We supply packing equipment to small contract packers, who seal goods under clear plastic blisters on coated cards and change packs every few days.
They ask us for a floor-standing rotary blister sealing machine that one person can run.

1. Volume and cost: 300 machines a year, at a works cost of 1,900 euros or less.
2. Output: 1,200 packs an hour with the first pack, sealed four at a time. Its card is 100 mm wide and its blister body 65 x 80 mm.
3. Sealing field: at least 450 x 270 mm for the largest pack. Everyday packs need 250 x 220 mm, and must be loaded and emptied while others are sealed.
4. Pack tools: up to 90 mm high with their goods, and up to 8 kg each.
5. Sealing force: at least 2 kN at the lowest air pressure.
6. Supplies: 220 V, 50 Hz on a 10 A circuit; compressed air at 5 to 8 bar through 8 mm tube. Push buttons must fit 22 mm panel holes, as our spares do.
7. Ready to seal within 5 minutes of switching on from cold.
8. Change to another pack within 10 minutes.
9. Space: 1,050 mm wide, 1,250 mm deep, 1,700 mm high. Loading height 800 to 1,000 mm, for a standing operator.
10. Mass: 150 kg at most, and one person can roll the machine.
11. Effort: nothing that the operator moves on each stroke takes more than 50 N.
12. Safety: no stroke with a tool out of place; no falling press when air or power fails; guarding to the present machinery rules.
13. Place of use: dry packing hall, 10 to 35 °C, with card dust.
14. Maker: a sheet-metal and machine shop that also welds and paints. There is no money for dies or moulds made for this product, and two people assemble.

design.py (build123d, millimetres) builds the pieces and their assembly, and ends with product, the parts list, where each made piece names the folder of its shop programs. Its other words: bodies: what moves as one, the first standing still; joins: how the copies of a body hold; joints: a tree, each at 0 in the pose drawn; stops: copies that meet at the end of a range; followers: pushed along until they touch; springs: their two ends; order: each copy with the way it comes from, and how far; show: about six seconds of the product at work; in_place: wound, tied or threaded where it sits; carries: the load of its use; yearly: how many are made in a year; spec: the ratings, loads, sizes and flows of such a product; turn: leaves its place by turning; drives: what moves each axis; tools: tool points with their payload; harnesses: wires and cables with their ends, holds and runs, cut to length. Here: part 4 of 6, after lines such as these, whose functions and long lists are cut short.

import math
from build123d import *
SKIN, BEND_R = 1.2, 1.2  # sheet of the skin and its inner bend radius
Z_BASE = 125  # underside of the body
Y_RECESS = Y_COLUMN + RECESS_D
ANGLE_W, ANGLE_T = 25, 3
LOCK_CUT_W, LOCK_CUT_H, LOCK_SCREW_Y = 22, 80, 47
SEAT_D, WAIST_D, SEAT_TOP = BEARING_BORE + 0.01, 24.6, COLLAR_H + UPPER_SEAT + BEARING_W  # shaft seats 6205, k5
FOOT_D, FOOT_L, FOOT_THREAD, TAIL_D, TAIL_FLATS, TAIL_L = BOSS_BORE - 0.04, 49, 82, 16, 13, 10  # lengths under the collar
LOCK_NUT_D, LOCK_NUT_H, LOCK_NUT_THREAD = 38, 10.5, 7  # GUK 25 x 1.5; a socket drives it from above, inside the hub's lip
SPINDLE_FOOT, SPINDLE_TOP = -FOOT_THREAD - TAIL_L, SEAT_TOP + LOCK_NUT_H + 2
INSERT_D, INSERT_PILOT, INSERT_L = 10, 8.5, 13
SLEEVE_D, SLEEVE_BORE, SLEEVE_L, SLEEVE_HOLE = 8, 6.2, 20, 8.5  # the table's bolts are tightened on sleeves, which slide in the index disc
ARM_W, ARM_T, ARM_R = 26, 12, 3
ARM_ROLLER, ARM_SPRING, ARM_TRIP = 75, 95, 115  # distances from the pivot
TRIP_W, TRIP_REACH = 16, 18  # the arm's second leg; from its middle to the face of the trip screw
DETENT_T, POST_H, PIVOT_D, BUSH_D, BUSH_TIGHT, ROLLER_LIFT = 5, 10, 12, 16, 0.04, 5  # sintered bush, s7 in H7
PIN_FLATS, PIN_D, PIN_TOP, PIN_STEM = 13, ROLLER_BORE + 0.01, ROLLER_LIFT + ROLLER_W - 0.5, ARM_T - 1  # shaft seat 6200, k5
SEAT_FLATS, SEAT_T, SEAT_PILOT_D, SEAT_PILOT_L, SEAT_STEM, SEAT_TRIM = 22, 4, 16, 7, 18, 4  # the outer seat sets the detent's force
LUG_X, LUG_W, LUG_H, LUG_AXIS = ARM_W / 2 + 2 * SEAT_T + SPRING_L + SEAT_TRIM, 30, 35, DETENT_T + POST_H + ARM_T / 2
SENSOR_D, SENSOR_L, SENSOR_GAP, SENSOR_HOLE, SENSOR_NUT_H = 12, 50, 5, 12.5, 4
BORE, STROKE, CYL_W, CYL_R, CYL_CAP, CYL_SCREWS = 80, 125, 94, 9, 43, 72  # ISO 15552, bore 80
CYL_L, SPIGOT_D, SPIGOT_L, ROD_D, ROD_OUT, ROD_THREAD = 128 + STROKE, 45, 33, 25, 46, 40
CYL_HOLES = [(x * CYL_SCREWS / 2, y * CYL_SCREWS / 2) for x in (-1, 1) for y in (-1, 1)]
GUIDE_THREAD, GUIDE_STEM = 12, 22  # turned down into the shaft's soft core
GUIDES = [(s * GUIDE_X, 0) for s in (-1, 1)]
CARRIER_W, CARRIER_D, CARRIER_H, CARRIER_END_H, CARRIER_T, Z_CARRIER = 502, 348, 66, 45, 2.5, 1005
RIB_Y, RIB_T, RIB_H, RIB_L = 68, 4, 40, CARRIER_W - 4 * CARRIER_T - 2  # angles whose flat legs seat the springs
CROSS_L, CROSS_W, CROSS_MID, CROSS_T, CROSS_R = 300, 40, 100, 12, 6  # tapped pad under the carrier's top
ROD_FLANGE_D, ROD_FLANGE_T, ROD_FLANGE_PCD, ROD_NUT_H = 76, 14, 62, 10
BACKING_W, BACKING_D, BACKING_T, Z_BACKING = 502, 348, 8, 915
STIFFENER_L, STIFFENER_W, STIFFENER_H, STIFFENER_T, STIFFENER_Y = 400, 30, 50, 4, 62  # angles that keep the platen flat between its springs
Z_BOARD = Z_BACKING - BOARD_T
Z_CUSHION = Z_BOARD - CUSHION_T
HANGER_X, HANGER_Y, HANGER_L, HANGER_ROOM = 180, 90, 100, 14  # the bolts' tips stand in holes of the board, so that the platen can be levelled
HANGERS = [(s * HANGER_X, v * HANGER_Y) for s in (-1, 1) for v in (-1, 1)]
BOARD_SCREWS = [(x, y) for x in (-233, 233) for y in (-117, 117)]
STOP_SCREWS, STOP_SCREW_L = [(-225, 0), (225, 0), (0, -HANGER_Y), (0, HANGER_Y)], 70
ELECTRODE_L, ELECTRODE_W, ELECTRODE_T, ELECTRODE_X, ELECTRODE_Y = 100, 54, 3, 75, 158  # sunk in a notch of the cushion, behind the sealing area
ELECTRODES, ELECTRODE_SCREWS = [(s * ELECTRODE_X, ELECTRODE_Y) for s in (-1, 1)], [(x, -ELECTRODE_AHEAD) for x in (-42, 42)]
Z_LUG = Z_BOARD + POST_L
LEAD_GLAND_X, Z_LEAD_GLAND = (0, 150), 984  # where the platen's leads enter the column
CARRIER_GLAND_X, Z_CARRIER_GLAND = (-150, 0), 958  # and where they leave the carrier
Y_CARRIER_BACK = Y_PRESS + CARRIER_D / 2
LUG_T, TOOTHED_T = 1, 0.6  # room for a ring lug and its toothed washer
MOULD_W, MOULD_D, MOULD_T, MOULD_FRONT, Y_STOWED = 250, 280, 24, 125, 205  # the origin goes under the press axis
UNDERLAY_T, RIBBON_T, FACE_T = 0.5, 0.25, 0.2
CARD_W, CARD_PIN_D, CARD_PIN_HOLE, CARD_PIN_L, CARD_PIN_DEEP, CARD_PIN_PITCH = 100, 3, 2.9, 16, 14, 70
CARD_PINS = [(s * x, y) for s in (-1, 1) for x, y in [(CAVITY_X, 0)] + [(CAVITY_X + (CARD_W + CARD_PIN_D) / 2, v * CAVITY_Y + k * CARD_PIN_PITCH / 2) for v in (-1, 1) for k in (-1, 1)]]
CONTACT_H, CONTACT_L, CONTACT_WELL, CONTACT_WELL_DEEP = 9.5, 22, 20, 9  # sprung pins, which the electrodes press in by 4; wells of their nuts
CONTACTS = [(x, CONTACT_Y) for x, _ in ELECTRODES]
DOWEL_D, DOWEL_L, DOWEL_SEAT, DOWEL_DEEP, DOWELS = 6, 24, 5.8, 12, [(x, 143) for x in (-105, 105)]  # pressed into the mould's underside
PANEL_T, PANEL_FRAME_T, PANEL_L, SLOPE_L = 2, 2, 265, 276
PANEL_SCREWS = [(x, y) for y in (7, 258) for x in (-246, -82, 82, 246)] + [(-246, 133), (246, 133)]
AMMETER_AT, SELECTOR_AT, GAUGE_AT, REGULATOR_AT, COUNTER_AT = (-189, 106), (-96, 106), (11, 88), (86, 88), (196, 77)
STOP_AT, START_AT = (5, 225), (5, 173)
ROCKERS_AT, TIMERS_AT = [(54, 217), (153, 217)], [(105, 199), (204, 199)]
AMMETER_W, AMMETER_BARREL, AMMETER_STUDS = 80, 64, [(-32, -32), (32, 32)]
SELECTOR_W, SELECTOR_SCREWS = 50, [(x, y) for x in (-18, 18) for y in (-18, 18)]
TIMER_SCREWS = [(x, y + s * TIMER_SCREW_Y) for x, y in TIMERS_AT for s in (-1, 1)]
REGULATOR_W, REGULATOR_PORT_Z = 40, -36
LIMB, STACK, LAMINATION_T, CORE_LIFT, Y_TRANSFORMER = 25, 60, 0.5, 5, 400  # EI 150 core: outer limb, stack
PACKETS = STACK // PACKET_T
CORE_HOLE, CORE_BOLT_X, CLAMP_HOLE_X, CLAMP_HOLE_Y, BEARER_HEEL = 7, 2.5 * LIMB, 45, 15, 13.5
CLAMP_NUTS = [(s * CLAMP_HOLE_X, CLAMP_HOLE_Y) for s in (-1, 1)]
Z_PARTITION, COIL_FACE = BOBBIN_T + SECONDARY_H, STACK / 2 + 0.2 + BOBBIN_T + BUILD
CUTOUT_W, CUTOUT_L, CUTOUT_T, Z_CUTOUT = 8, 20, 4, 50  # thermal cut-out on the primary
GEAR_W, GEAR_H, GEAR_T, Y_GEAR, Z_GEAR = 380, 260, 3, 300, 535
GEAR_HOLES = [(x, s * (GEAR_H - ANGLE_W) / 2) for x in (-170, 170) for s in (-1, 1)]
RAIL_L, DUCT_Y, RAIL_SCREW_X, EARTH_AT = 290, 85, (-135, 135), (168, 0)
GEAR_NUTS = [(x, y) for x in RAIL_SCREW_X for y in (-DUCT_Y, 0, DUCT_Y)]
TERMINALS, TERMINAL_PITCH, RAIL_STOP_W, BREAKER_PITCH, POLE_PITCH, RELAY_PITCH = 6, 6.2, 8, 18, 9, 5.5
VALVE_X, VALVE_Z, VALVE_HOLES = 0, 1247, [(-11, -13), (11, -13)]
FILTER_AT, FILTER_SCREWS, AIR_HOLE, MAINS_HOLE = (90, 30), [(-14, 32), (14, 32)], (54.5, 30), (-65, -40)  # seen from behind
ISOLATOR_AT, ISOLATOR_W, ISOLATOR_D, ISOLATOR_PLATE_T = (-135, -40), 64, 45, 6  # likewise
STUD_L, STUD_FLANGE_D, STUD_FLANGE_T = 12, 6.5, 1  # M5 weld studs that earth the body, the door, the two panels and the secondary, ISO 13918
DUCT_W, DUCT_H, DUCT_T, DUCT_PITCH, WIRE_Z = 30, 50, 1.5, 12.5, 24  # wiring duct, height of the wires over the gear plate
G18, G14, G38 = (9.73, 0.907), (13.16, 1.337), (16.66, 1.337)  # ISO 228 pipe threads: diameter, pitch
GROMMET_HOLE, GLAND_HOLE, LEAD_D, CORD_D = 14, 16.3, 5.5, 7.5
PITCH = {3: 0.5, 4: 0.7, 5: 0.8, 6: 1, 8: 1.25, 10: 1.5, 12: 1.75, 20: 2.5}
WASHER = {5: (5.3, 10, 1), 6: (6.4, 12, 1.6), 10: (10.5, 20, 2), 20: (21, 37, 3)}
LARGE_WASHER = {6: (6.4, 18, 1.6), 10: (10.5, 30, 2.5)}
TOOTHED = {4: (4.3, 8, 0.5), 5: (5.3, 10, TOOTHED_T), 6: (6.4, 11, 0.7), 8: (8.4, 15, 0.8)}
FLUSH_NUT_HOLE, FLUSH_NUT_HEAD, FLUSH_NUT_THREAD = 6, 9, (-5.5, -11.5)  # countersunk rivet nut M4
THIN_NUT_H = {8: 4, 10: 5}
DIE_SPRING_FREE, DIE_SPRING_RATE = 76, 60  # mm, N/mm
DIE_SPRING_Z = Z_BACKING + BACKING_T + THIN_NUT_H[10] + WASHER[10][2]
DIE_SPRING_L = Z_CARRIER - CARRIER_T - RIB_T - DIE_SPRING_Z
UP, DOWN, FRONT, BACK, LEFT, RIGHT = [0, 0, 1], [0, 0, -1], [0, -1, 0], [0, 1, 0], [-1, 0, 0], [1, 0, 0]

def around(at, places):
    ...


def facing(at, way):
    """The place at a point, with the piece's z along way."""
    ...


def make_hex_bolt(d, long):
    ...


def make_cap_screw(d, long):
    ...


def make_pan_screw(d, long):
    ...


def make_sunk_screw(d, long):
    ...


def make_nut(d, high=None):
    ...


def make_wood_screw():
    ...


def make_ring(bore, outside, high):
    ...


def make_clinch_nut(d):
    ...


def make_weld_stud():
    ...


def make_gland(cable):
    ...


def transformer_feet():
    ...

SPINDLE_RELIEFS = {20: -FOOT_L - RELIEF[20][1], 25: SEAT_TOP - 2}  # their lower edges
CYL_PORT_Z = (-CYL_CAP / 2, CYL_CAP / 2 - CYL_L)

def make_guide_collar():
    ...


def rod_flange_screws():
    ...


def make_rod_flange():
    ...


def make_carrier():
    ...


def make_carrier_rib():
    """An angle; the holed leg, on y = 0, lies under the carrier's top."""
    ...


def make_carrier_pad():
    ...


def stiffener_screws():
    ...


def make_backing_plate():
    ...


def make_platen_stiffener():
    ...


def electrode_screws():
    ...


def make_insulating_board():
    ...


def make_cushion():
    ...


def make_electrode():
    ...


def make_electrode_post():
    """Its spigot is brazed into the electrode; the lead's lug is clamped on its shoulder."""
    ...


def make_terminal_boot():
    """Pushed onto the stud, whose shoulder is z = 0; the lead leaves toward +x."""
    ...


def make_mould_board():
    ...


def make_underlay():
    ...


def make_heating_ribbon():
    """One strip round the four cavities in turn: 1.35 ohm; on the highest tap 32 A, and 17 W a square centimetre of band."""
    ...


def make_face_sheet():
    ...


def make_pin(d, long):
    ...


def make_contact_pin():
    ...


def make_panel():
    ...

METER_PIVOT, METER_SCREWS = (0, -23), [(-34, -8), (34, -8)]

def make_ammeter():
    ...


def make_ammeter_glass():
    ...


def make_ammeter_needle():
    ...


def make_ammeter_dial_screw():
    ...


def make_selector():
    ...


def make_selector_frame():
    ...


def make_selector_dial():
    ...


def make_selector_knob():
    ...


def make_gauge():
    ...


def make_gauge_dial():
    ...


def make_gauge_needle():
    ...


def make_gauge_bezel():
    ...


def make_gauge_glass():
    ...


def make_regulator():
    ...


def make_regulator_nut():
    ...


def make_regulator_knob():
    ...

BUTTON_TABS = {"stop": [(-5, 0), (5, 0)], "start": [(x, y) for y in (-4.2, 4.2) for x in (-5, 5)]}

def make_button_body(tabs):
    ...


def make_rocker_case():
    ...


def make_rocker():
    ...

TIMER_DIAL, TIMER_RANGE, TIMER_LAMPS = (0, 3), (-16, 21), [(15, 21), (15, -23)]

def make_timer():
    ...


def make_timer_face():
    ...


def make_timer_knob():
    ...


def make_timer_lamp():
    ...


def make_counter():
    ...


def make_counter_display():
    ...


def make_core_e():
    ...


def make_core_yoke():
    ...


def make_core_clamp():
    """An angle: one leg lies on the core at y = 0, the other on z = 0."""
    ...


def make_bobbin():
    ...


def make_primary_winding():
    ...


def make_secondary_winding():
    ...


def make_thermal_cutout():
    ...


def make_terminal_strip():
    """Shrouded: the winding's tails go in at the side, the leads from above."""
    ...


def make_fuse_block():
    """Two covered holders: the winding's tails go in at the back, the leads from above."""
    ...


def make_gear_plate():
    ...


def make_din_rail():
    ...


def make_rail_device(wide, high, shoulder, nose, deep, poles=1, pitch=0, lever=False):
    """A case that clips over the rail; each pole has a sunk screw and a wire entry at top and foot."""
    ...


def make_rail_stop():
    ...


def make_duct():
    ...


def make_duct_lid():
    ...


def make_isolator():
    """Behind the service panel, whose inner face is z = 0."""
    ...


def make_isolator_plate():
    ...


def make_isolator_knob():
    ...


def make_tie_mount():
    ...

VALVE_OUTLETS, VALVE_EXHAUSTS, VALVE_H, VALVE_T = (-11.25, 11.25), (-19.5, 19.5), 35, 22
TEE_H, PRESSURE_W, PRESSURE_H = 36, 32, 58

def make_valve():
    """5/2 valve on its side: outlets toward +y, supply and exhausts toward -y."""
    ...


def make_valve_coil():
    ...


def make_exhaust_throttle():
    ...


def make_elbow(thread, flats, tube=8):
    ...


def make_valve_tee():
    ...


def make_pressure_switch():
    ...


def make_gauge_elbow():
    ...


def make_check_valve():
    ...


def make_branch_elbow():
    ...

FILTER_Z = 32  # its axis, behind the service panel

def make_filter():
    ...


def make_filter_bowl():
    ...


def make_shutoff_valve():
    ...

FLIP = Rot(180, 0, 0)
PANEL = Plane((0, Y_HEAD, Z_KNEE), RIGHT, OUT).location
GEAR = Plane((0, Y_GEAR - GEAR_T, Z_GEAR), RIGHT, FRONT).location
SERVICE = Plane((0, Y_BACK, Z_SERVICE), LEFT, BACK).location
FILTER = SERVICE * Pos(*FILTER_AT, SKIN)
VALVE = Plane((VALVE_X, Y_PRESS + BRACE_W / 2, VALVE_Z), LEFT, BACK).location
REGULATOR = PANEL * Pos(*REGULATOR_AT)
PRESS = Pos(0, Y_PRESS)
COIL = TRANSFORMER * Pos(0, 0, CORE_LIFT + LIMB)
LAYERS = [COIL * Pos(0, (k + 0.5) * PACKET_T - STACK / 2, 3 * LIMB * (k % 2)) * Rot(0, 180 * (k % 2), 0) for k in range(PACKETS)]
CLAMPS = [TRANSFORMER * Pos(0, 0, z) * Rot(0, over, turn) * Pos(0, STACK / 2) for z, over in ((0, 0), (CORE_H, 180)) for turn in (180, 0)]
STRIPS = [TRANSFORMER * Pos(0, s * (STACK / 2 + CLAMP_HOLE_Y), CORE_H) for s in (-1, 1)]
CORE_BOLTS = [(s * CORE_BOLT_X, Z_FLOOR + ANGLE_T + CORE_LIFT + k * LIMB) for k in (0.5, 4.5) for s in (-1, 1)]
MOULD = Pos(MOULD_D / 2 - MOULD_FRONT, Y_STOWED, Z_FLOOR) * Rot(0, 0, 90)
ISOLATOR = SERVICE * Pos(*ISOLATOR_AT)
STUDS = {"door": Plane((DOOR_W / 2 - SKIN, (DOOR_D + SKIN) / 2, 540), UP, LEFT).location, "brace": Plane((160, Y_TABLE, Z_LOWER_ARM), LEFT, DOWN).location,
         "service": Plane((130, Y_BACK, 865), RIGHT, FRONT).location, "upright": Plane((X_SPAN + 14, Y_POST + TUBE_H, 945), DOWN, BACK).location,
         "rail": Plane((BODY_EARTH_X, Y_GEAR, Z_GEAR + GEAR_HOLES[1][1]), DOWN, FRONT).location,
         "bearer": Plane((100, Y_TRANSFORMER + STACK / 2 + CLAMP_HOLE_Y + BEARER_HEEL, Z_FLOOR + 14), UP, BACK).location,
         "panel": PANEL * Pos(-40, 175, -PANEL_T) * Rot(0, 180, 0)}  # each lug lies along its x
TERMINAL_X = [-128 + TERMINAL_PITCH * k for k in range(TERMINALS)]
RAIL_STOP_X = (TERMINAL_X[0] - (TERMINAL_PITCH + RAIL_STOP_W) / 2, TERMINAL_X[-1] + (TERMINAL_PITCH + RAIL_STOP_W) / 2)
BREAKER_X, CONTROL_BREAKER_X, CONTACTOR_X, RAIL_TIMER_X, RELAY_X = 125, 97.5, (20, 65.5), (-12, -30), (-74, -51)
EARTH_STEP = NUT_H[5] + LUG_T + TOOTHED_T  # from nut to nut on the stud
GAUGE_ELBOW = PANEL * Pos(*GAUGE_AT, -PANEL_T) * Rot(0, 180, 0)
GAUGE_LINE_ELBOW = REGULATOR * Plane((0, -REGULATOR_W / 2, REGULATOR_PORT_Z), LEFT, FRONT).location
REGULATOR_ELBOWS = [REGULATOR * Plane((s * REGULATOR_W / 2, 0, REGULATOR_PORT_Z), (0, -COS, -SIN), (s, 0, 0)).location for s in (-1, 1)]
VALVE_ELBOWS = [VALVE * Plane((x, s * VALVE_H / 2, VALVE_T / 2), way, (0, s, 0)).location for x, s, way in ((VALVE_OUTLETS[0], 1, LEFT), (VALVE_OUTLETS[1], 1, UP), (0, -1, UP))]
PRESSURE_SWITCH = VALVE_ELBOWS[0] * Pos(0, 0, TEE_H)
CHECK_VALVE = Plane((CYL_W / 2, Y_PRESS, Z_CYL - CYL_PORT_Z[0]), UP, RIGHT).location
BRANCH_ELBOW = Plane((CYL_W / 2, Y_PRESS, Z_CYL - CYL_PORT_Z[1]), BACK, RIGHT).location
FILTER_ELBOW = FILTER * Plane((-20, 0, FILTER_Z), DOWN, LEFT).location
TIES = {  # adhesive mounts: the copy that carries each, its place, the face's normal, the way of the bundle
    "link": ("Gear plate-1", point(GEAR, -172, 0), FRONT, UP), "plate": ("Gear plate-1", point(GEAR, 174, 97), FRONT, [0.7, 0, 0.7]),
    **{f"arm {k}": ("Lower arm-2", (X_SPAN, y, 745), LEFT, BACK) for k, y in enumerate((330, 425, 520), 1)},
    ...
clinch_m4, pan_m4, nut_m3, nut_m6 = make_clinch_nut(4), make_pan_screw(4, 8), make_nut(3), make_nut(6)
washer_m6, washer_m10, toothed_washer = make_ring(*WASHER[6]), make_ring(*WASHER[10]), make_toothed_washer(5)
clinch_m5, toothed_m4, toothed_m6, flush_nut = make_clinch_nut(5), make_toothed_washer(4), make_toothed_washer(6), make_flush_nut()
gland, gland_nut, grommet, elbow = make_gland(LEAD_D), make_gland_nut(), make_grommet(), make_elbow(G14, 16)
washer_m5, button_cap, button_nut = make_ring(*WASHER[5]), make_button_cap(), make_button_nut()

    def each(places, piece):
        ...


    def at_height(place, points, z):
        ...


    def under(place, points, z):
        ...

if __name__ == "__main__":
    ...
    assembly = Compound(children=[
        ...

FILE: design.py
        *each(at_height(PRESS, GUIDES, Z_CARRIER), make_guide_collar()),  # Guide collar
        PRESS * Pos(0, 0, Z_CARRIER + ROD_FLANGE_T) * make_nut(20, ROD_NUT_H),  # Rod nut-1
        PRESS * Pos(0, 0, Z_CARRIER) * make_rod_flange(),  # Rod flange-1
        *each(at_height(PRESS, rod_flange_screws(), Z_CARRIER + ROD_FLANGE_T), washer_m6),  # Rod flange washer
        *each(at_height(PRESS, rod_flange_screws(), Z_CARRIER + ROD_FLANGE_T + WASHER[6][2]), make_hex_bolt(6, 30)),  # Rod flange bolt
        PRESS * Pos(0, 0, Z_CARRIER) * make_carrier(),  # Carrier-1
        *each([PRESS * Rot(0, 0, turn) * Pos(0, RIB_Y, Z_CARRIER - CARRIER_T) * Rot(-90, 0, 0) for turn in (180, 0)], make_carrier_rib()),  # Carrier rib
        PRESS * Pos(0, 0, Z_CARRIER - CARRIER_T) * make_carrier_pad(),  # Carrier pad-1
        *each(at_height(PRESS, STOP_SCREWS, Z_CARRIER), make_hex_bolt(8, STOP_SCREW_L)),  # Stop screw
        *each(under(PRESS, STOP_SCREWS[:2], Z_CARRIER - CARRIER_T) + under(PRESS, STOP_SCREWS[2:], Z_CARRIER - CARRIER_T - RIB_T), make_nut(8)),  # Stop nut

        # platen
        *each(at_height(PRESS, HANGERS, Z_CARRIER + LARGE_WASHER[10][2]), make_hex_bolt(10, HANGER_L)),  # Hanger bolt
        *each(at_height(PRESS, HANGERS, Z_CARRIER), make_ring(*LARGE_WASHER[10])),  # Hanger washer
        *each(at_height(PRESS, HANGERS, DIE_SPRING_Z), make_ring(10.6, 19.4, DIE_SPRING_L)),  # Die spring
        *each(under(PRESS, HANGERS, DIE_SPRING_Z), washer_m10),  # Seat washer
        *each(at_height(PRESS, HANGERS, Z_BACKING + BACKING_T), make_nut(10, THIN_NUT_H[10])),  # Hanger nut
        PRESS * Pos(0, 0, Z_BACKING) * make_backing_plate(),  # Backing plate-1
        *each([PRESS * Rot(0, 0, turn) * Pos(0, -STIFFENER_Y, Z_BACKING + BACKING_T) for turn in (0, 180)], make_platen_stiffener()),  # Platen stiffener
        *each(at_height(PRESS, stiffener_screws(), Z_BACKING + BACKING_T + STIFFENER_T), washer_m5),  # Stiffener washer
        *each(at_height(PRESS, stiffener_screws(), Z_BACKING + BACKING_T + STIFFENER_T + WASHER[5][2]), make_hex_bolt(5, 12)),  # Stiffener screw
        PRESS * Pos(0, 0, Z_BOARD) * make_insulating_board(),  # Insulating board-1
        *each(under(PRESS, BOARD_SCREWS, Z_BOARD), make_sunk_screw(6, 45)),  # Board screw
        *each(at_height(PRESS, BOARD_SCREWS, Z_BACKING + BACKING_T), nut_m6),  # Board nut
        PRESS * Pos(0, 0, Z_CUSHION) * make_cushion(),  # Cushion-1
        *each(at_height(PRESS, ELECTRODES, Z_BOARD - ELECTRODE_T), make_electrode()),  # Electrode
        *each(under(PRESS, electrode_screws(), Z_BOARD - ELECTRODE_T), make_wood_screw()),  # Electrode screw
        *each(under(PRESS, ELECTRODES, Z_LUG), make_electrode_post()),  # Electrode post
        *each(at_height(PRESS, ELECTRODES, Z_LUG + LUG_T), toothed_m6),  # Post washer
        *each(at_height(PRESS, ELECTRODES, Z_LUG + LUG_T + TOOTHED[6][2]), nut_m6),  # Post nut
        *each([p * Rot(0, 0, -90) for p in at_height(PRESS, ELECTRODES, Z_LUG)], make_terminal_boot()),  # Terminal boot
        *each([facing((x, Y_RECESS + SKIN, Z_LEAD_GLAND), BACK) for x in LEAD_GLAND_X], gland),  # Lead gland
        *each([facing((x, Y_RECESS, Z_LEAD_GLAND), FRONT) for x in LEAD_GLAND_X], gland_nut),  # Lead gland nut
        *each([facing((x, Y_CARRIER_BACK - CARRIER_T, Z_CARRIER_GLAND), FRONT) for x in CARRIER_GLAND_X], gland),  # Carrier gland
        *each([facing((x, Y_CARRIER_BACK, Z_CARRIER_GLAND), BACK) for x in CARRIER_GLAND_X], gland_nut),  # Carrier gland nut
        # trial mould
        MOULD * make_mould_board(),  # Mould board-1
        *each(at_height(MOULD, CARD_PINS, MOULD_T - CARD_PIN_DEEP), make_pin(CARD_PIN_D, CARD_PIN_L)),  # Card pin
        *each(under(MOULD, DOWELS, DOWEL_DEEP), make_pin(DOWEL_D, DOWEL_L)),  # Mould dowel
        MOULD * Pos(0, 0, MOULD_T) * make_underlay(),  # Underlay-1
        MOULD * Pos(0, 0, MOULD_T + UNDERLAY_T) * make_heating_ribbon(),  # Heating ribbon-1
        MOULD * Pos(0, 0, MOULD_T + UNDERLAY_T + RIBBON_T) * make_face_sheet(),  # Face sheet-1
        *each(at_height(MOULD, CONTACTS, MOULD_T + UNDERLAY_T + RIBBON_T), make_contact_pin()),  # Contact pin
        *each([p for z in (MOULD_T + UNDERLAY_T, CONTACT_WELL_DEEP) for p in under(MOULD, CONTACTS, z)], make_nut(8, THIN_NUT_H[8])),  # Contact nut
        # panel
        PANEL * make_panel(),  # Panel-1
        *each(at_height(PANEL, PANEL_SCREWS, 0), pan_m4),  # Panel screw
        PANEL * Pos(*AMMETER_AT) * make_ammeter(),  # Ammeter-1
        PANEL * Pos(*AMMETER_AT) * make_ammeter_glass(),  # Ammeter glass-1
        PANEL * Pos(*AMMETER_AT) * make_ammeter_needle(),  # Ammeter needle-1
        *each(at_height(PANEL, around(AMMETER_AT, METER_SCREWS), 0), make_ammeter_dial_screw()),  # Ammeter dial screw
        *each(under(PANEL, around(AMMETER_AT, AMMETER_STUDS), -PANEL_T), nut_m3),  # Ammeter nut
        PANEL * Pos(*SELECTOR_AT) * make_selector(),  # Selector-1
        PANEL * Pos(*SELECTOR_AT) * make_selector_frame(),  # Selector frame-1
        *each(at_height(PANEL, around(SELECTOR_AT, SELECTOR_SCREWS), 5), make_sunk_screw(4, 16)),  # Selector screw
        PANEL * Pos(*SELECTOR_AT) * make_selector_dial(),  # Selector dial-1
        PANEL * Pos(*SELECTOR_AT) * make_selector_knob(),  # Selector knob-1
        PANEL * Pos(*GAUGE_AT) * make_gauge(),  # Gauge-1
        PANEL * Pos(*GAUGE_AT) * make_gauge_dial(),  # Gauge dial-1
        PANEL * Pos(*GAUGE_AT) * make_gauge_needle(),  # Gauge needle-1
        PANEL * Pos(*GAUGE_AT) * make_gauge_bezel(),  # Gauge bezel-1
        PANEL * Pos(*GAUGE_AT) * make_gauge_glass(),  # Gauge glass-1
        GAUGE_ELBOW * make_gauge_elbow(),  # Gauge elbow-1
        REGULATOR * make_regulator(),  # Regulator-1
        REGULATOR * make_regulator_knob(),  # Regulator knob-1
        REGULATOR * make_regulator_nut(),  # Regulator nut-1
        *each(REGULATOR_ELBOWS, elbow),  # Regulator elbow
        GAUGE_LINE_ELBOW * make_elbow(G18, 14, 6),  # Gauge line elbow-1
        PANEL * Pos(*STOP_AT) * make_button_body(BUTTON_TABS["stop"]),  # Stop button-1
        PANEL * Pos(*STOP_AT) * button_cap,  # Stop cap-1
        PANEL * Pos(*START_AT) * make_button_body(BUTTON_TABS["start"]),  # Start button-1
        PANEL * Pos(*START_AT) * button_cap,  # Start cap-1
        *each(under(PANEL, [STOP_AT, START_AT], -PANEL_T), button_nut),  # Button nut
        *each(at_height(PANEL, ROCKERS_AT, 0), make_rocker_case()),  # Rocker case
        *each(at_height(PANEL, ROCKERS_AT, 0), make_rocker()),  # Rocker
        *each(at_height(PANEL, TIMERS_AT, 0), make_timer()),  # Timer
        *each(at_height(PANEL, TIMERS_AT, 0), make_timer_face()),  # Timer face
        *each(at_height(PANEL, around(TIMER_DIAL, TIMERS_AT), 0), make_timer_knob()),  # Timer knob
        *each(at_height(PANEL, [p for t in TIMERS_AT for p in around(t, TIMER_LAMPS)], 0), make_timer_lamp()),  # Timer lamp
        *each(at_height(PANEL, TIMER_SCREWS, 3), make_pan_screw(3, 10)),  # Timer screw
        *each(under(PANEL, TIMER_SCREWS, -PANEL_T), nut_m3),  # Timer nut
        PANEL * Pos(*COUNTER_AT) * make_counter(),  # Counter-1
        PANEL * Pos(*COUNTER_AT) * make_counter_display(),  # Counter display-1
        # transformer
        *each([layer * Pos(0, 0, -LIMB) for layer in LAYERS], make_core_yoke()),  # Core yoke
        *each(LAYERS, make_core_e()),  # Core E
        COIL * make_bobbin(),  # Bobbin-1
        COIL * make_primary_winding(),  # Primary winding-1
        COIL * make_secondary_winding(),  # Secondary winding-1
        COIL * Plane((0, -COIL_FACE, Z_CUTOUT), RIGHT, FRONT).location * make_thermal_cutout(),  # Thermal cutout-1
        *each(CLAMPS, make_core_clamp()),  # Core clamp
        *each([p for clamp in CLAMPS for p in at_height(clamp, CLAMP_NUTS, ANGLE_T)], make_clinch_nut(6)),  # Clamp nut
        *each([facing((x, Y_TRANSFORMER - STACK / 2 - ANGLE_T, z), FRONT) for x, z in CORE_BOLTS], make_hex_bolt(6, 75)),  # Core bolt
        *each([facing((x, Y_TRANSFORMER + STACK / 2 + ANGLE_T, z), BACK) for x, z in CORE_BOLTS], nut_m6),  # Core nut
        STRIPS[0] * make_terminal_strip(),  # Terminal strip-1
        STRIPS[1] * make_fuse_block(),  # Fuse block-1
        *each([strip * Pos(s * CLAMP_HOLE_X, 0, 8) for strip in STRIPS for s in (-1, 1)], make_cap_screw(6, 16)),  # Strip screw
        *each(under(Location(), transformer_feet(), Z_BASE), toothed_m6),  # Transformer washer
        *each(under(Location(), transformer_feet(), Z_BASE - TOOTHED[6][2]), make_hex_bolt(6, 16)),  # Transformer bolt
        # gear plate
        GEAR * make_gear_plate(),  # Gear plate-1
        *each(under(GEAR, GEAR_NUTS, -GEAR_T), clinch_m4),  # Gear plate nut
        *each(at_height(GEAR, GEAR_HOLES, 0), make_pan_screw(5, 10)),  # Gear plate screw
        GEAR * make_din_rail(),  # DIN rail-1
        *each(at_height(GEAR, [(x, 0) for x in RAIL_SCREW_X], 1), pan_m4),  # Rail screw
        *each(at_height(GEAR, [(0, -DUCT_Y), (0, DUCT_Y)], 0), make_duct()),  # Duct
        *each(at_height(GEAR, [(0, -DUCT_Y), (0, DUCT_Y)], DUCT_H), make_duct_lid()),  # Duct lid
        *each(at_height(GEAR, [(x, s * DUCT_Y) for s in (-1, 1) for x in RAIL_SCREW_X], DUCT_T), pan_m4),  # Duct screw
        *each(at_height(GEAR, [(x, 0) for x in TERMINAL_X], 0), make_rail_device(6.1, 48, 31.5, 33, 42)),  # Terminal
        *each(at_height(GEAR, [(x, 0) for x in RAIL_STOP_X], 0), make_rail_stop()),  # Rail stop
        GEAR * Pos(BREAKER_X, 0) * make_rail_device(35.6, 85, 44, 45, 68, 2, BREAKER_PITCH, lever=True),  # Main breaker-1
        GEAR * Pos(CONTROL_BREAKER_X, 0) * make_rail_device(17.8, 85, 44, 45, 68, lever=True),  # Control breaker-1
        *each(at_height(GEAR, [(x, 0) for x in CONTACTOR_X], 0), make_rail_device(45, 85, 68, 51, 97, 4, POLE_PITCH)),  # Contactor
        *each(at_height(GEAR, [(x, 0) for x in RAIL_TIMER_X], 0), make_rail_device(17.8, 85, 44, 45, 60, 3, RELAY_PITCH)),  # Rail timer
        *each(at_height(GEAR, [(x, 0) for x in RELAY_X], 0), make_rail_device(22.5, 72, 24, 28, 62, 4, RELAY_PITCH)),  # Relay
        GEAR * Pos(*EARTH_AT, -GEAR_T) * FLIP * make_hex_bolt(5, 25),  # Earth stud-1
        *each([GEAR * Pos(*EARTH_AT, k * EARTH_STEP) for k in range(3)], make_nut(5)),  # Earth nut
        *each([GEAR * Pos(*EARTH_AT, k * EARTH_STEP - TOOTHED_T) for k in (1, 2)], toothed_washer),  # Earth washer
        *each([STUDS[on] for on in ("door", "brace", "service", "upright", "rail", "bearer")], make_weld_stud()),  # Bond stud
        STUDS["panel"] * make_weld_stud(),  # Panel stud-1
        *each([stud * Pos(0, 0, STUD_FLANGE_T + LUG_T) for stud in STUDS.values()], toothed_washer),  # Bond washer
        *each([stud * Pos(0, 0, STUD_FLANGE_T + LUG_T + TOOTHED_T) for stud in STUDS.values()], make_nut(5)),  # Bond nut
        # air and supplies
        VALVE * make_valve(),  # Valve-1
        VALVE * make_valve_coil(),  # Valve coil-1
        *each(at_height(VALVE, VALVE_HOLES, VALVE_T), make_cap_screw(4, 30)),  # Valve screw
        VALVE_ELBOWS[0] * make_valve_tee(),  # Valve tee-1
        PRESSURE_SWITCH * make_pressure_switch(),  # Pressure switch-1
        *each(VALVE_ELBOWS[1:], elbow),  # Valve elbow
        *each([VALVE * facing((x, -VALVE_H / 2, VALVE_T / 2), FRONT) for x in VALVE_EXHAUSTS], make_exhaust_throttle()),  # Exhaust throttle
        CHECK_VALVE * make_check_valve(),  # Check valve-1
        BRANCH_ELBOW * make_branch_elbow(),  # Branch elbow-1
        FILTER * make_filter(),  # Filter-1
        FILTER * facing((0, -18, FILTER_Z), FRONT) * make_filter_bowl(),  # Filter bowl-1
        *each(at_height(FILTER, FILTER_SCREWS, 2), pan_m4),  # Filter screw
        *each(under(FILTER, FILTER_SCREWS, -SKIN), make_nut(4)),  # Filter nut
        FILTER * facing((20, 0, FILTER_Z), RIGHT) * make_shutoff_valve(),  # Shutoff valve-1
        FILTER_ELBOW * elbow,  # Filter elbow-1
        SERVICE * Pos(*AIR_HOLE, SKIN) * grommet,  # Air grommet-1
        SERVICE * Pos(*MAINS_HOLE, SKIN) * make_gland(CORD_D),  # Mains gland-1
        SERVICE * Pos(*MAINS_HOLE) * FLIP * gland_nut,  # Mains gland nut-1
        ISOLATOR * make_isolator(),  # Isolator-1
        ISOLATOR * Pos(0, 0, SKIN) * make_isolator_plate(),  # Isolator plate-1
        *each(at_height(ISOLATOR, SELECTOR_SCREWS, SKIN + ISOLATOR_PLATE_T), make_sunk_screw(4, 16)),  # Isolator screw
        ISOLATOR * make_isolator_knob(),  # Isolator knob-1
        *each([Plane(at, along, normal).location for _, at, normal, along in TIES.values()], make_tie_mount()),  # Tie mount
    ])


# ---------------------------------------------------------------- product
GREY, BLACK, YELLOW = "#c2bfc4 paint", "#1d2124 paint", "#e8b400 paint"
DC01, S235, C45, ALU = "steel DC01", "mild steel S235", "steel C45", "aluminium 6061-T6"


def copies(name, count, first=1):
    return [f"{name}-{k}" for k in range(first, first + count)]


def thread(male, size, start, end):
    return {"male": male, "d": size[0], "pitch": size[1], "from": list(start), "to": list(end)}


def unit(name, material, finish, grams, *threads):
    return {"bought": name, "material": material, "finish": finish, "grams": grams} | ({"threads": list(threads)} if threads else {})


def fitting(name, size, grams):
    return unit(name, "brass", "nickel", grams, thread(True, size, (0, 0, 0), (0, 0, -7)))


def put(names, way=None, travel=30, *onward):
    """A step of the order; onward: further ways and lengths of its path, from its place outward."""
    step = {"put": [names] if isinstance(names, str) else names}
    if onward:
        return step | {"path": [[c * far for c in w] for w, far in zip((way, *onward[::2]), (travel, *onward[1::2]))]}
    return step | ({"from": list(way), "travel": travel} if way else {})


def group(name, *steps):
    return {"group": name, "steps": list(steps)}


def mounts(name):
    """The tie mounts of that name, and the side that they are stuck on from."""
    found = {f"Tie mount-{k}": tie[2] for k, (key, tie) in enumerate(TIES.items(), 1) if key.startswith(name)}
    return list(found), next(iter(found.values()))


def joint(name, kind, on, moves, at, axis, **more):
    return {"name": name, "type": kind, "on": on, "moves": moves, "at": list(at), "axis": axis} | more


def joined(kind, some, others):
    some, others = ([c] if isinstance(c, str) else c for c in (some, others))
    return [[a, b, kind] for a in some for b in others]


def paired(kind, some, others):
    return [[a, b, kind] for a, b in zip(some, others)]


MADE = {
    **dict.fromkeys(["Floor", "Front", "Head floor", "Left side", "Right side", "Panel frame", "Roof", "Column cover", "Rear cover", "Service panel", "Hatch", "Door stop", "Door sill"], (DC01, GREY)),
    **dict.fromkeys(["Castor pad", "Shipping tab", "Upright", "Lower arm", "Upper arm", "Spindle brace", "Spindle boss", "Top brace", "Arm cap", "Anvil", "Gear rail", "Floor bearer", "Castor tie"], (S235, GREY)),
    **dict.fromkeys(["Detent plate", "Pivot post", "Detent arm", "Bearing spacer", "Core clamp", "Door switch bracket"], (S235, "zinc steel")),
    **dict.fromkeys(["Carrier", "Carrier rib", "Carrier pad"], (S235, YELLOW)),
    **dict.fromkeys(["Spindle", "Hub", "Roller pin"], (C45, "blackened steel")),
    **dict.fromkeys(["Core E", "Core yoke"], ("electrical steel M400-50A", "steel")),
    **dict.fromkeys(["Primary winding", "Secondary winding"], ("copper winding", "copper")),
    "Door": (DC01, BLACK),
    "Index disc": ("alloy steel 42CrMo4", "blackened steel"),
    "Guide rod": ("hardened shaft steel", "chrome"),
    "Rod flange": (C45, "chrome"),
    "Slide": ("UHMW-PE", "white plastic"),
    "Table": ("plywood", "#0e1112 paint"),
    "Mat": ("rubber EPDM", "#45403f rubber"),
    "Spring seat": ("free-cutting steel 11SMnPb30", "zinc steel"),
    "Detent spring": ("spring steel", "blackened steel"),
    "Cylinder flange": (ALU, "black paint"),
    "Backing plate": (ALU, YELLOW),
    "Insulating board": ("plywood", YELLOW),
    "Cushion": ("rubber EPDM", "#38383c rubber"),
    "Heating ribbon": ("nichrome", "stainless steel"),
    "Face sheet": ("PTFE", "#3a3430 plastic"),
    "Electrode post": ("brass C360", "brass"),
    "Panel": ("aluminium 5052-H32", "#b9b8c2 paint"),
    "Gear plate": ("aluminium 5052-H32", "aluminium"),
    "Electrode": ("copper", "copper"),
    "Platen stiffener": ("aluminium 6063-T6", "aluminium"),
    "Mould board": ("plywood", "birch"),
    "Underlay": ("mica sheet", "#b8b0a0 plastic"),
    "Drag collar": ("acetal (POM)", "white plastic"),
    "Drag spring": ("spring steel", "blackened steel"),
    "Guide collar": ("free-cutting steel 11SMnPb30", "zinc steel"),
    "Bush pad": (S235, GREY),
    "Table spring": ("spring steel", "blackened steel"),
}
STANDARD = {
    **dict.fromkeys(["Cover screw", "Service screw", "Hatch screw", "Panel screw", "Rail screw", "Duct screw", "Filter screw"], "ISO7045 M4x8"),
    **dict.fromkeys(["Cover nut", "Hatch nut", "Frame nut", "Gear plate nut"], "CLINCH M4"),
    **dict.fromkeys(["Deck nut", "Gear rail nut"], "CLINCH M5"),
    **dict.fromkeys(["Flange screw", "Cylinder screw"], "ISO4762 M10x25"),
    **dict.fromkeys(["Board nut", "Post nut", "Core nut", "Seat nut", "Trip nut"], "ISO4032 M6"),
    **dict.fromkeys(["Ammeter nut", "Timer nut"], "ISO4032 M3"),
    **dict.fromkeys(["Rod flange washer", "Drag washer", "Table washer"], "ISO7089 M6"),
    **dict.fromkeys(["Detent washer", "Anchor washer", "Stiffener washer"], "ISO7089 M5"),
    **dict.fromkeys(["Detent screw", "Stiffener screw"], "ISO4017 M5x12"),
    **dict.fromkeys(["Bearing inner ring", "Bearing outer ring"], "BEARING 6205"),
    **dict.fromkeys(["Roller inner ring", "Roller"], "BEARING 6200"),
    **dict.fromkeys(["Lead gland", "Carrier gland", "Mains gland"], "GLAND M16"),
    "Column screw": "ISO7045 M4x12", "Bracket screw": "ISO7045 M4x16", "Gear plate screw": "ISO7045 M5x10",
    "Anchor screw": "ISO4017 M5x20", "Drag bolt": "ISO4017 M6x70", "Drag nut": "ISO7040 M6", "Trip screw": "ISO4017 M6x30", "Magnet": "MAGNET 12x4",
    "Electrode screw": "WOOD 3x16", "Card pin": "ISO2338 3x16", "Mould dowel": "ISO2338 6x24", "Contact nut": "ISO4035 M8",
    "Clamp nut": "CLINCH M6", "Castor bolt": "ISO4017 M8x16", "Lock screw": "ISO7045 M3x5", "Slide screw": "ISO7045 M5x20",
    "Spindle washer": "ISO7089 M20", "Spindle nut": "ISO4032 M20", "Hub screw": "ISO10642 M5x16", "Table bolt": "ISO4017 M6x30",
    "Pivot bolt": "ISO4017 M6x12", "Switch screw": "ISO4762 M4x25", "Bush screw": "ISO4762 M4x12",
    "Rod nut": "ISO4035 M20x1.5", "Rod flange bolt": "ISO4017 M6x30", "Stop screw": "ISO4017 M8x70",
    "Stop nut": "ISO4032 M8", "Hanger nut": "ISO4035 M10", "Board screw": "ISO10642 M6x45",
    "Selector screw": "ISO10642 M4x16", "Timer screw": "ISO7045 M3x10", "Core bolt": "ISO4017 M6x75",
    "Strip screw": "ISO4762 M6x16", "Transformer bolt": "ISO4017 M6x16", "Earth stud": "ISO4017 M5x25", "Earth nut": "ISO4032 M5",
    "Valve screw": "ISO4762 M4x30", "Filter nut": "ISO4032 M4", "Seat washer": "ISO7089 M10", "Bond nut": "ISO4032 M5", "Isolator screw": "ISO10642 M4x16",
}
CASTOR = "swivel castor, top plate 100 x 80, 100 x 28 rubber on pressed steel, 70 kg"
BRAKED_CASTOR = "swivel castor with total-lock brake, top plate 100 x 80, 100 x 28 rubber on pressed steel, 70 kg"
HINGE = "weld-on lift-off hinge 11 x 48, 18 kg a pair"
FLUSH_LOCK = "flush cabinet lock 26 x 106 with key, lift-and-turn handle and cam"
LIMIT_SWITCH = "pre-wired limit switch 31 x 67, double insulated, roller plunger, 1 NO, 240 V 3 A"
INTERLOCK = "limit switch 31 x 67 with screw terminals, double insulated, roller plunger, 1 NO, 240 V 3 A"
MAIN_SWITCH = "rotary main switch 20 A, 2 positions 0-1, 2-pole, lockable, plate 64 x 64"
AIR_CYLINDER = "ISO air cylinder 80 x 125, cushioned, magnetic piston, 3016 N at 6 bar"
AMMETER = "moving-iron panel ammeter 80 x 80, 10 A AC"
SELECTOR = "rotary cam switch 16 A, 5 positions 0-1-2-3-4, 1-pole, plate 50 x 50"
GAUGE = "chromed panel pressure gauge 42, 0 to 10 bar, G1/8 at the back"
AIR_REGULATOR = "panel air regulator G1/4, 0.5 to 8.5 bar, relieving"
STOP_BUTTON, START_BUTTON = "push button switch 22, red, latching, 1 NC, 250 V 5 A", "push button switch 22, black, momentary, 2 NO, 250 V 5 A"
ROCKER = "lit rocker switch 32 x 14, 1-pole, 6 A, 230 V"
TIMER = "on-delay timer relay 0 to 10 s, 8 pins, 220 V AC, flush frame 57 x 87"
COUNTER = "LCD stroke counter 49 x 29, input 220 V AC"
AIR_VALVE = "solenoid air valve 5/2, G1/4, spring return, 1.5 to 8 bar, 220 V AC 3.5 VA"
AIR_FILTER = "air filter G1/4 with water trap and bracket, 10 bar"
GLAND_NUT = unit("gland lock nut M16x1.5", "PA6", "black plastic", 2, thread(False, (16, 1.5), (0, 0, 0), (0, 0, 5)))
GROMMET = unit("rubber grommet, hole 14, bore 10", "rubber", "black rubber", 1)
STUD_THREAD = thread(True, (5, 0.8), (0, 0, 2), (0, 0, STUD_L))
ELBOW = fitting("push-in elbow G1/4, 8 mm tube, 10 bar", G14, 22)
UNITS = {
    **{f"{kind} {part}": unit(castor, *what) for kind, castor in (("Castor", CASTOR), ("Rear castor", BRAKED_CASTOR))
       for part, *what in (("plate", "zinc steel", "zinc steel", 250), ("fork", "zinc steel", "zinc steel", 280), ("wheel", "zinc steel", "zinc steel", 110), ("tyre", "rubber", "black rubber", 140))},
    "Rear castor brake": unit(BRAKED_CASTOR, "zinc steel", "zinc steel", 60),
    "Hinge pin": unit(HINGE, S235, GREY, 23), "Hinge socket": unit(HINGE, S235, BLACK, 16),
    "Lock case": unit(FLUSH_LOCK, "zinc", "chrome", 110, *[thread(False, (3, 0.5), (0, s * LOCK_SCREW_Y, 0), (0, s * LOCK_SCREW_Y, 4.4)) for s in (-1, 1)]),
    "Lock cam": unit(FLUSH_LOCK, "zinc steel", "zinc steel", 35), "Lock handle": unit(FLUSH_LOCK, "zinc", "chrome", 20),
    "Lock nut": unit("self-locking bearing nut GUK M25x1.5, nylon insert", "steel", "zinc steel", 45, thread(False, (25, 1.5), (0, 0, 0), (0, 0, LOCK_NUT_H))),
    "Spindle shim": unit("shim ring DIN 988 22 x 32 x 1.5", "steel", "steel", 5),
    "Table insert": unit("threaded insert for wood M6 x 13, flush", "zinc", "zinc steel", 4, thread(False, (6, 1), (0, 0, 0), (0, 0, INSERT_L)), thread(True, (INSERT_D, -2.5), (0, 0, 0), (0, 0, INSERT_L))),
    "Table sleeve": unit(f"spacer sleeve {SLEEVE_BORE} x {SLEEVE_D} x {SLEEVE_L}, steel", "zinc steel", "zinc steel", 3),
    "Hub circlip": unit("bore circlip DIN 472 52 x 2, groove 55 x 2.15", "spring steel", "blackened steel", 9),
    "Slide nut": unit("blind rivet nut M5, reduced head, sheet 0.5-3, steel", "zinc steel", "zinc steel", 1.6, thread(False, (5, 0.8), (0, 0, -6.4), (0, 0, -11.9))),
    **dict.fromkeys(["Column nut", "Bracket nut"], unit("blind rivet nut M4, countersunk head, sheet 1.5-3.5, steel", "zinc steel", "zinc steel", 1.2,
                                                        thread(False, (4, 0.7), *[(0, 0, z) for z in FLUSH_NUT_THREAD]))),
    "Anvil plug": unit("tube end plug or cap, plug for tube 50 x 30 x 1-3", "polyethylene", "black plastic", 10),
    "Arm bush": unit("sintered bronze bush 12 x 16 x 12", "sintered bronze", "bronze", 7),
    **dict.fromkeys(["Column washer", "Cover washer", "Hatch washer", "Bracket washer"], unit("toothed lock washer DIN 6797 M4", "spring steel", "zinc steel", 0.1)),
    **dict.fromkeys(["Earth washer", "Bond washer"], unit("toothed lock washer DIN 6797 M5", "spring steel", "zinc steel", 0.2)),
    **dict.fromkeys(["Transformer washer", "Post washer"], unit("toothed lock washer DIN 6797 M6", "spring steel", "zinc steel", 0.3)),
    "Castor washer": unit("toothed lock washer DIN 6797 M8", "spring steel", "zinc steel", 0.6),
    "Pivot washer": unit("large washer ISO 7093 M6", "zinc steel", "zinc steel", 3), "Hanger washer": unit("large washer ISO 7093 M10", "zinc steel", "zinc steel", 12),
    "Bond stud": unit("weld stud M5 x 12, ISO 13918 PT, steel 4.8, copper plated", S235, "copper plated steel", 1.6, STUD_THREAD),
    "Panel stud": unit("weld stud M5 x 12, ISO 13918 PT, AlMg3", "aluminium 5052-H32", "aluminium", 0.6, STUD_THREAD),
    "Door seal": unit("self-adhesive EPDM sponge strip 12 x 6, 1.9 m", "foam", "black rubber", 24),
    "Turn sensor": unit("reed sensor M12x1 x 50, plastic barrel, 1 NO, 2 wires, 250 V AC 0.5 A", "PA6", "black plastic", 12, thread(True, (SENSOR_D, 1), (0, 0, 0), (0, 0, -SENSOR_L))),
    "Cylinder switch": unit("pre-wired reed switch for a T-slot, snap-in with locking screw, 1 NO, 2 wires, 240 V AC 0.1 A", "PA6", "black plastic", 3),
    "Sensor nut": unit("panel nut M12x1", "PA6", "black plastic", 1, thread(False, (SENSOR_D, 1), (0, 0, 0), (0, 0, SENSOR_NUT_H))),
    "Pressure switch": unit("pre-wired pressure switch G1/4 with snubber, set to 2 bar, 10 bar, double insulated, 2 changeovers, 250 V 3 A", "PA6-GF30", "black plastic", 90, thread(True, G14, (0, 0, 0), (0, 0, -7))),
    "Terminal boot": unit("insulating boot for an M6 stud terminal", "rubber", "black rubber", 5),
    "Contact pin": unit("sprung contact pin M8, travel 5, 20 N, 40 A", "brass", "nickel", 13, thread(True, (8, PITCH[8]), (0, 0, 0), (0, 0, -CONTACT_L))),
    "Isolator": unit(MAIN_SWITCH, "PA6", "dark grey plastic", 80, *[thread(False, (4, 0.7), (x, y, 0), (x, y, -12)) for x, y in SELECTOR_SCREWS]),
    "Isolator plate": unit(MAIN_SWITCH, "PA6", "yellow plastic", 18), "Isolator knob": unit(MAIN_SWITCH, "PA6", "red plastic", 14),
    "Table switch": unit(LIMIT_SWITCH, "PA6-GF30", "red plastic", 95), "Switch plunger": unit(LIMIT_SWITCH, "acetal (POM)", "black plastic", 2),
    "Door switch": unit(INTERLOCK, "PA6-GF30", "red plastic", 95), "Door switch plunger": unit(INTERLOCK, "acetal (POM)", "black plastic", 2),
    "Cylinder": unit(AIR_CYLINDER, "aluminium", "#26262a paint", 2700, *[thread(False, (10, 1.5), (x, y, 0), (x, y, -16)) for x, y in CYL_HOLES],
                     *[thread(False, G38, (0, CYL_W / 2, z), (0, CYL_W / 2 - 10, z)) for z in CYL_PORT_Z]),
    "Piston rod": unit(AIR_CYLINDER, "chromed steel C45", "chrome", 1230, thread(True, (20, 1.5), (0, 0, ROD_OUT), (0, 0, ROD_OUT + ROD_THREAD))),
    "Guide bush": unit("linear ball bush 16 x 28 x 70, long, flanged, 1230 N", "steel", "steel", 200),
    "Hanger bolt": unit("hexagon bolt ISO 4014 M10x100 8.8, plain shank, thread 26", "zinc steel", "zinc steel", 72, thread(True, (10, 1.5), (0, 0, 26 - HANGER_L), (0, 0, -HANGER_L))),

    "Die spring": unit(f"die spring heavy duty, hole 20, rod 10, {DIE_SPRING_FREE} long, {DIE_SPRING_RATE} N/mm", "spring steel", "red paint", 70),
    "Thermal cutout": unit("bimetal thermal cut-out for windings, sleeved, 130 C, opens when hot, 250 V 10 A", "PBT-GF30", "white plastic", 3),
    "Lead gland nut": GLAND_NUT, "Carrier gland nut": GLAND_NUT, "Mains gland nut": GLAND_NUT, "Deck grommet": GROMMET, "Air grommet": GROMMET,
    "Ammeter": unit(AMMETER, "ABS", "white plastic", 180, *[thread(True, (3, 0.5), (x, y, 0), (x, y, -12)) for x, y in AMMETER_STUDS]),
    "Ammeter glass": unit(AMMETER, "acrylic", "clear", 8), "Ammeter needle": unit(AMMETER, "aluminium", "black paint", 1), "Ammeter dial screw": unit(AMMETER, "steel", "zinc steel", 0.4),
    "Selector": unit(SELECTOR, "PA6", "dark grey plastic", 80, *[thread(False, (4, 0.7), (x, y, -PANEL_T), (x, y, -14)) for x, y in SELECTOR_SCREWS]),
    "Selector frame": unit(SELECTOR, "PA6", "black plastic", 12), "Selector dial": unit(SELECTOR, "aluminium", "aluminium", 4), "Selector knob": unit(SELECTOR, "PA6", "black plastic", 12),
    "Gauge": unit(GAUGE, "steel", "chrome", 50, thread(True, G18, (0, 0, 0), (0, 0, -12))), "Gauge dial": unit(GAUGE, "aluminium", "white paint", 2),
    "Gauge needle": unit(GAUGE, "aluminium", "black paint", 0.2), "Gauge bezel": unit(GAUGE, "steel", "black paint", 6), "Gauge glass": unit(GAUGE, "acrylic", "clear", 1),
    "Regulator": unit(AIR_REGULATOR, "aluminium", "aluminium", 170, thread(True, (30, 1.5), (0, 0, -PANEL_T), (0, 0, 9)),
                      *[thread(False, G14, (s * 20, 0, REGULATOR_PORT_Z), (s * 10, 0, REGULATOR_PORT_Z)) for s in (-1, 1)], thread(False, G18, (0, -20, REGULATOR_PORT_Z), (0, -11, REGULATOR_PORT_Z))),
    "Regulator knob": unit(AIR_REGULATOR, "acetal (POM)", "black plastic", 12),
    "Regulator nut": unit("panel nut M30x1.5", "acetal (POM)", "#d01c28 plastic", 4, thread(False, (30, 1.5), (0, 0, 0), (0, 0, 6))),
    "Stop button": unit(STOP_BUTTON, "brass", "chrome", 35, thread(True, (22, 1), (0, 0, 0), (0, 0, -16))), "Stop cap": unit(STOP_BUTTON, "PC", "#d01420 plastic", 4),
    "Start button": unit(START_BUTTON, "brass", "chrome", 35, thread(True, (22, 1), (0, 0, 0), (0, 0, -16))), "Start cap": unit(START_BUTTON, "PC", "black plastic", 4),
    "Button nut": unit("panel nut M22x1", "brass", "nickel", 7, thread(False, (22, 1), (0, 0, 0), (0, 0, 4))),
    "Rocker case": unit(ROCKER, "PA6", "black plastic", 7), "Rocker": unit(ROCKER, "PC", "#f0a030 plastic", 1),
    "Timer": unit(TIMER, "ABS", "#26262e plastic", 150), "Timer face": unit(TIMER, "ABS", "#dcdce4 plastic", 10),
    "Timer knob": unit(TIMER, "PC", "#b4b4bc plastic", 4), "Timer lamp": unit(TIMER, "PC", "#701820 plastic", 0.1),
    "Counter": unit(COUNTER, "ABS", "#dcd8c4 plastic", 55), "Counter display": unit(COUNTER, "glass", "#555550 plastic", 1),
    "Bobbin": unit("transformer bobbin EI 150 x 60", "PA6-GF30 V0", "white plastic", 65),
    "Terminal strip": unit("finger-safe terminal strip, 6 ways, 600 V 45 A", "PA6-GF30 V0", "light grey plastic", 70),
    "Fuse block": unit("finger-safe fuse holder, 2-pole, with fuses 10 x 38 gG 25 A", "PA6-GF30 V0", "light grey plastic", 100),
    "DIN rail": unit("DIN rail 35 x 7.5, 290 long", "zinc steel", "zinc steel", 100), "Duct": unit("slotted wiring duct 30 x 50, 290 long", "PVC", "grey plastic", 62),
    "Duct lid": unit("lid for wiring duct 30, 290 long", "PVC", "grey plastic", 22), "Rail stop": unit("snap-on end stop for DIN rail 35", "PA6", "light grey plastic", 5),
    "Tie mount": unit("self-adhesive cable tie mount 20 x 20", "PA6", "white plastic", 1),
    "Terminal": unit("rail terminal 4 mm2 32 A", "PA6-GF30 V0", "light grey plastic", 9),
    "Main breaker": unit("circuit breaker 2-pole D10 230 V", "PA6-GF30 V0", "light grey plastic", 200),
    "Control breaker": unit("circuit breaker 1-pole C2 230 V", "PA6-GF30 V0", "light grey plastic", 100),
    "Contactor": unit("contactor 3-pole 25 A, coil 220 V AC", "PA6-GF30 V0", "light grey plastic", 330),
    "Rail timer": unit("on-delay timer relay for DIN rail, 0.1 to 10 s, 1 changeover 5 A, 220 V AC", "PA6-GF30 V0", "light grey plastic", 65),
    "Relay": unit("plug-in relay on rail socket, 2 changeovers 5 A, coil 220 V AC", "PA6-GF30 V0", "#e0a040 plastic", 70),
    "Valve": unit(AIR_VALVE, "aluminium", "aluminium", 110, *[thread(False, size, (x, s * VALVE_H / 2, VALVE_T / 2), (x, s * (VALVE_H / 2 - 10), VALVE_T / 2))
                                                             for size, ports, s in ((G14, VALVE_OUTLETS, 1), (G14, (0,), -1), (G18, VALVE_EXHAUSTS, -1)) for x in ports]),
    "Valve coil": unit(AIR_VALVE, "PA6", "black plastic", 95),
    "Valve elbow": ELBOW, "Regulator elbow": ELBOW, "Filter elbow": ELBOW,
    "Valve tee": unit("push-in tee G1/4 male and female, 8 mm tube, 10 bar", "brass", "nickel", 40, thread(True, G14, (0, 0, 0), (0, 0, -7)), thread(False, G14, (0, 0, TEE_H), (0, 0, TEE_H - 10))),
    "Gauge line elbow": fitting("push-in elbow G1/8, 6 mm tube, 10 bar", G18, 14),
    "Gauge elbow": unit("push-in elbow G1/8 female, 6 mm tube, 10 bar", "brass", "nickel", 22, thread(False, G18, (0, 0, 0), (0, 0, 11))),
    "Exhaust throttle": fitting("exhaust throttle with silencer G1/8", G18, 15) | {"finish": "brass"},
    "Check valve": fitting("pilot-operated check valve G3/8, 8 mm tube, pilot 4", G38, 70),
    "Branch elbow": fitting("push-in branch elbow G3/8, tubes 8 and 4, 10 bar", G38, 35),
    "Shutoff valve": fitting("venting hand slide valve G1/4, push-in 8", G14, 60),
    "Filter": unit(AIR_FILTER, "aluminium", "aluminium", 170, thread(False, (32, 1.5), (0, -18, FILTER_Z), (0, -10, FILTER_Z)),
                   *[thread(False, G14, (s * 20, 0, FILTER_Z), (s * 10, 0, FILTER_Z)) for s in (-1, 1)]),
    "Filter bowl": unit(AIR_FILTER, "PC", "clear", 25, thread(True, (32, 1.5), (0, 0, 0), (0, 0, -7))),
}
PIECES = {name: {"folder": name.lower().replace(" ", "_"), "material": material, "finish": finish} for name, (material, finish) in MADE.items()}
PIECES |= {name: {"bought": size} for name, size in STANDARD.items()} | UNITS
PIECES["Guide rod"]["threads"] = [thread(True, (GUIDE_THREAD, PITCH[GUIDE_THREAD]), (0, 0, 0), (0, 0, -GUIDE_STEM))]
PIECES["Rod flange"]["threads"] = [thread(False, (20, 1.5), (0, 0, 0), (0, 0, ROD_FLANGE_T))]
PIECES["Carrier pad"]["threads"] = [thread(False, (GUIDE_THREAD, PITCH[GUIDE_THREAD]), (x, y, 0), (x, y, -CROSS_T)) for x, y in GUIDES]
PIECES["Spindle"]["threads"] = [thread(True, (20, 2.5), (0, 0, SPINDLE_RELIEFS[20]), (0, 0, -FOOT_THREAD)), thread(True, (25, 1.5), (0, 0, SEAT_TOP), (0, 0, SPINDLE_TOP))]
PIECES["Roller pin"]["threads"] = [thread(True, (8, 1.25), (0, 0, 0), (0, 0, -PIN_STEM))]
PIECES["Spring seat"]["threads"] = [thread(True, (6, 1), (0, 0, 0), (0, 0, -SEAT_STEM))]
PIECES["Detent arm"]["threads"] = [thread(False, (8, 1.25), (0, -ARM_ROLLER, ARM_T), (0, -ARM_ROLLER, 0)),
                                   thread(False, (6, 1), (ARM_W / 2, -ARM_SPRING, ARM_T / 2), (-ARM_W / 2, -ARM_SPRING, ARM_T / 2)),
                                   thread(False, (6, 1), (ARM_TRIP, -TRIP_W / 2, ARM_T / 2), (ARM_TRIP, TRIP_W / 2, ARM_T / 2))]
PIECES["Detent plate"]["threads"] = [thread(False, (6, 1), *[(x, -ARM_SPRING, LUG_AXIS) for x in (LUG_X, LUG_X + DETENT_T)])]

SIDES = ["Left side-1", "Right side-1"]
CASTOR_COPIES = [{part: f"{kind} {part}-{k}" for part in ("plate", "fork", "wheel", "tyre")} for kind in ("Castor", "Rear castor") for k in (1, 2)]
COLUMN_GLANDS, CARRIER_GLANDS = copies("Lead gland", 2), copies("Carrier gland", 2)
RAIL_COPIES = ["Main breaker-1", "Control breaker-1", *copies("Relay", 2), *copies("Contactor", 2), *copies("Rail timer", 2)]
CORE_ES, YOKES = copies("Core E", PACKETS), copies("Core yoke", PACKETS)
REBATE = copies("Door stop", 2) + copies("Door sill", 2)
PUSH = round(0.6 * math.pi * BORE ** 2 / 4)  # N at 6 bar
SQUEEZE = round(PUSH / (len(HANGERS) * DIE_SPRING_RATE) - DIE_SPRING_FREE + DIE_SPRING_L, 1)  # of the die springs, beyond their preload
KNOBS = {"tap": ("Selector knob-1", "Selector-1", SELECTOR_AT, [0, 180]), "pressure": ("Regulator knob-1", "Regulator-1", REGULATOR_AT, None),
         "heating time": ("Timer knob-1", "Timer face-1", around(TIMER_DIAL, TIMERS_AT)[0], [-135, 135]),
         "cooling time": ("Timer knob-2", "Timer face-2", around(TIMER_DIAL, TIMERS_AT)[1], [-135, 135])}
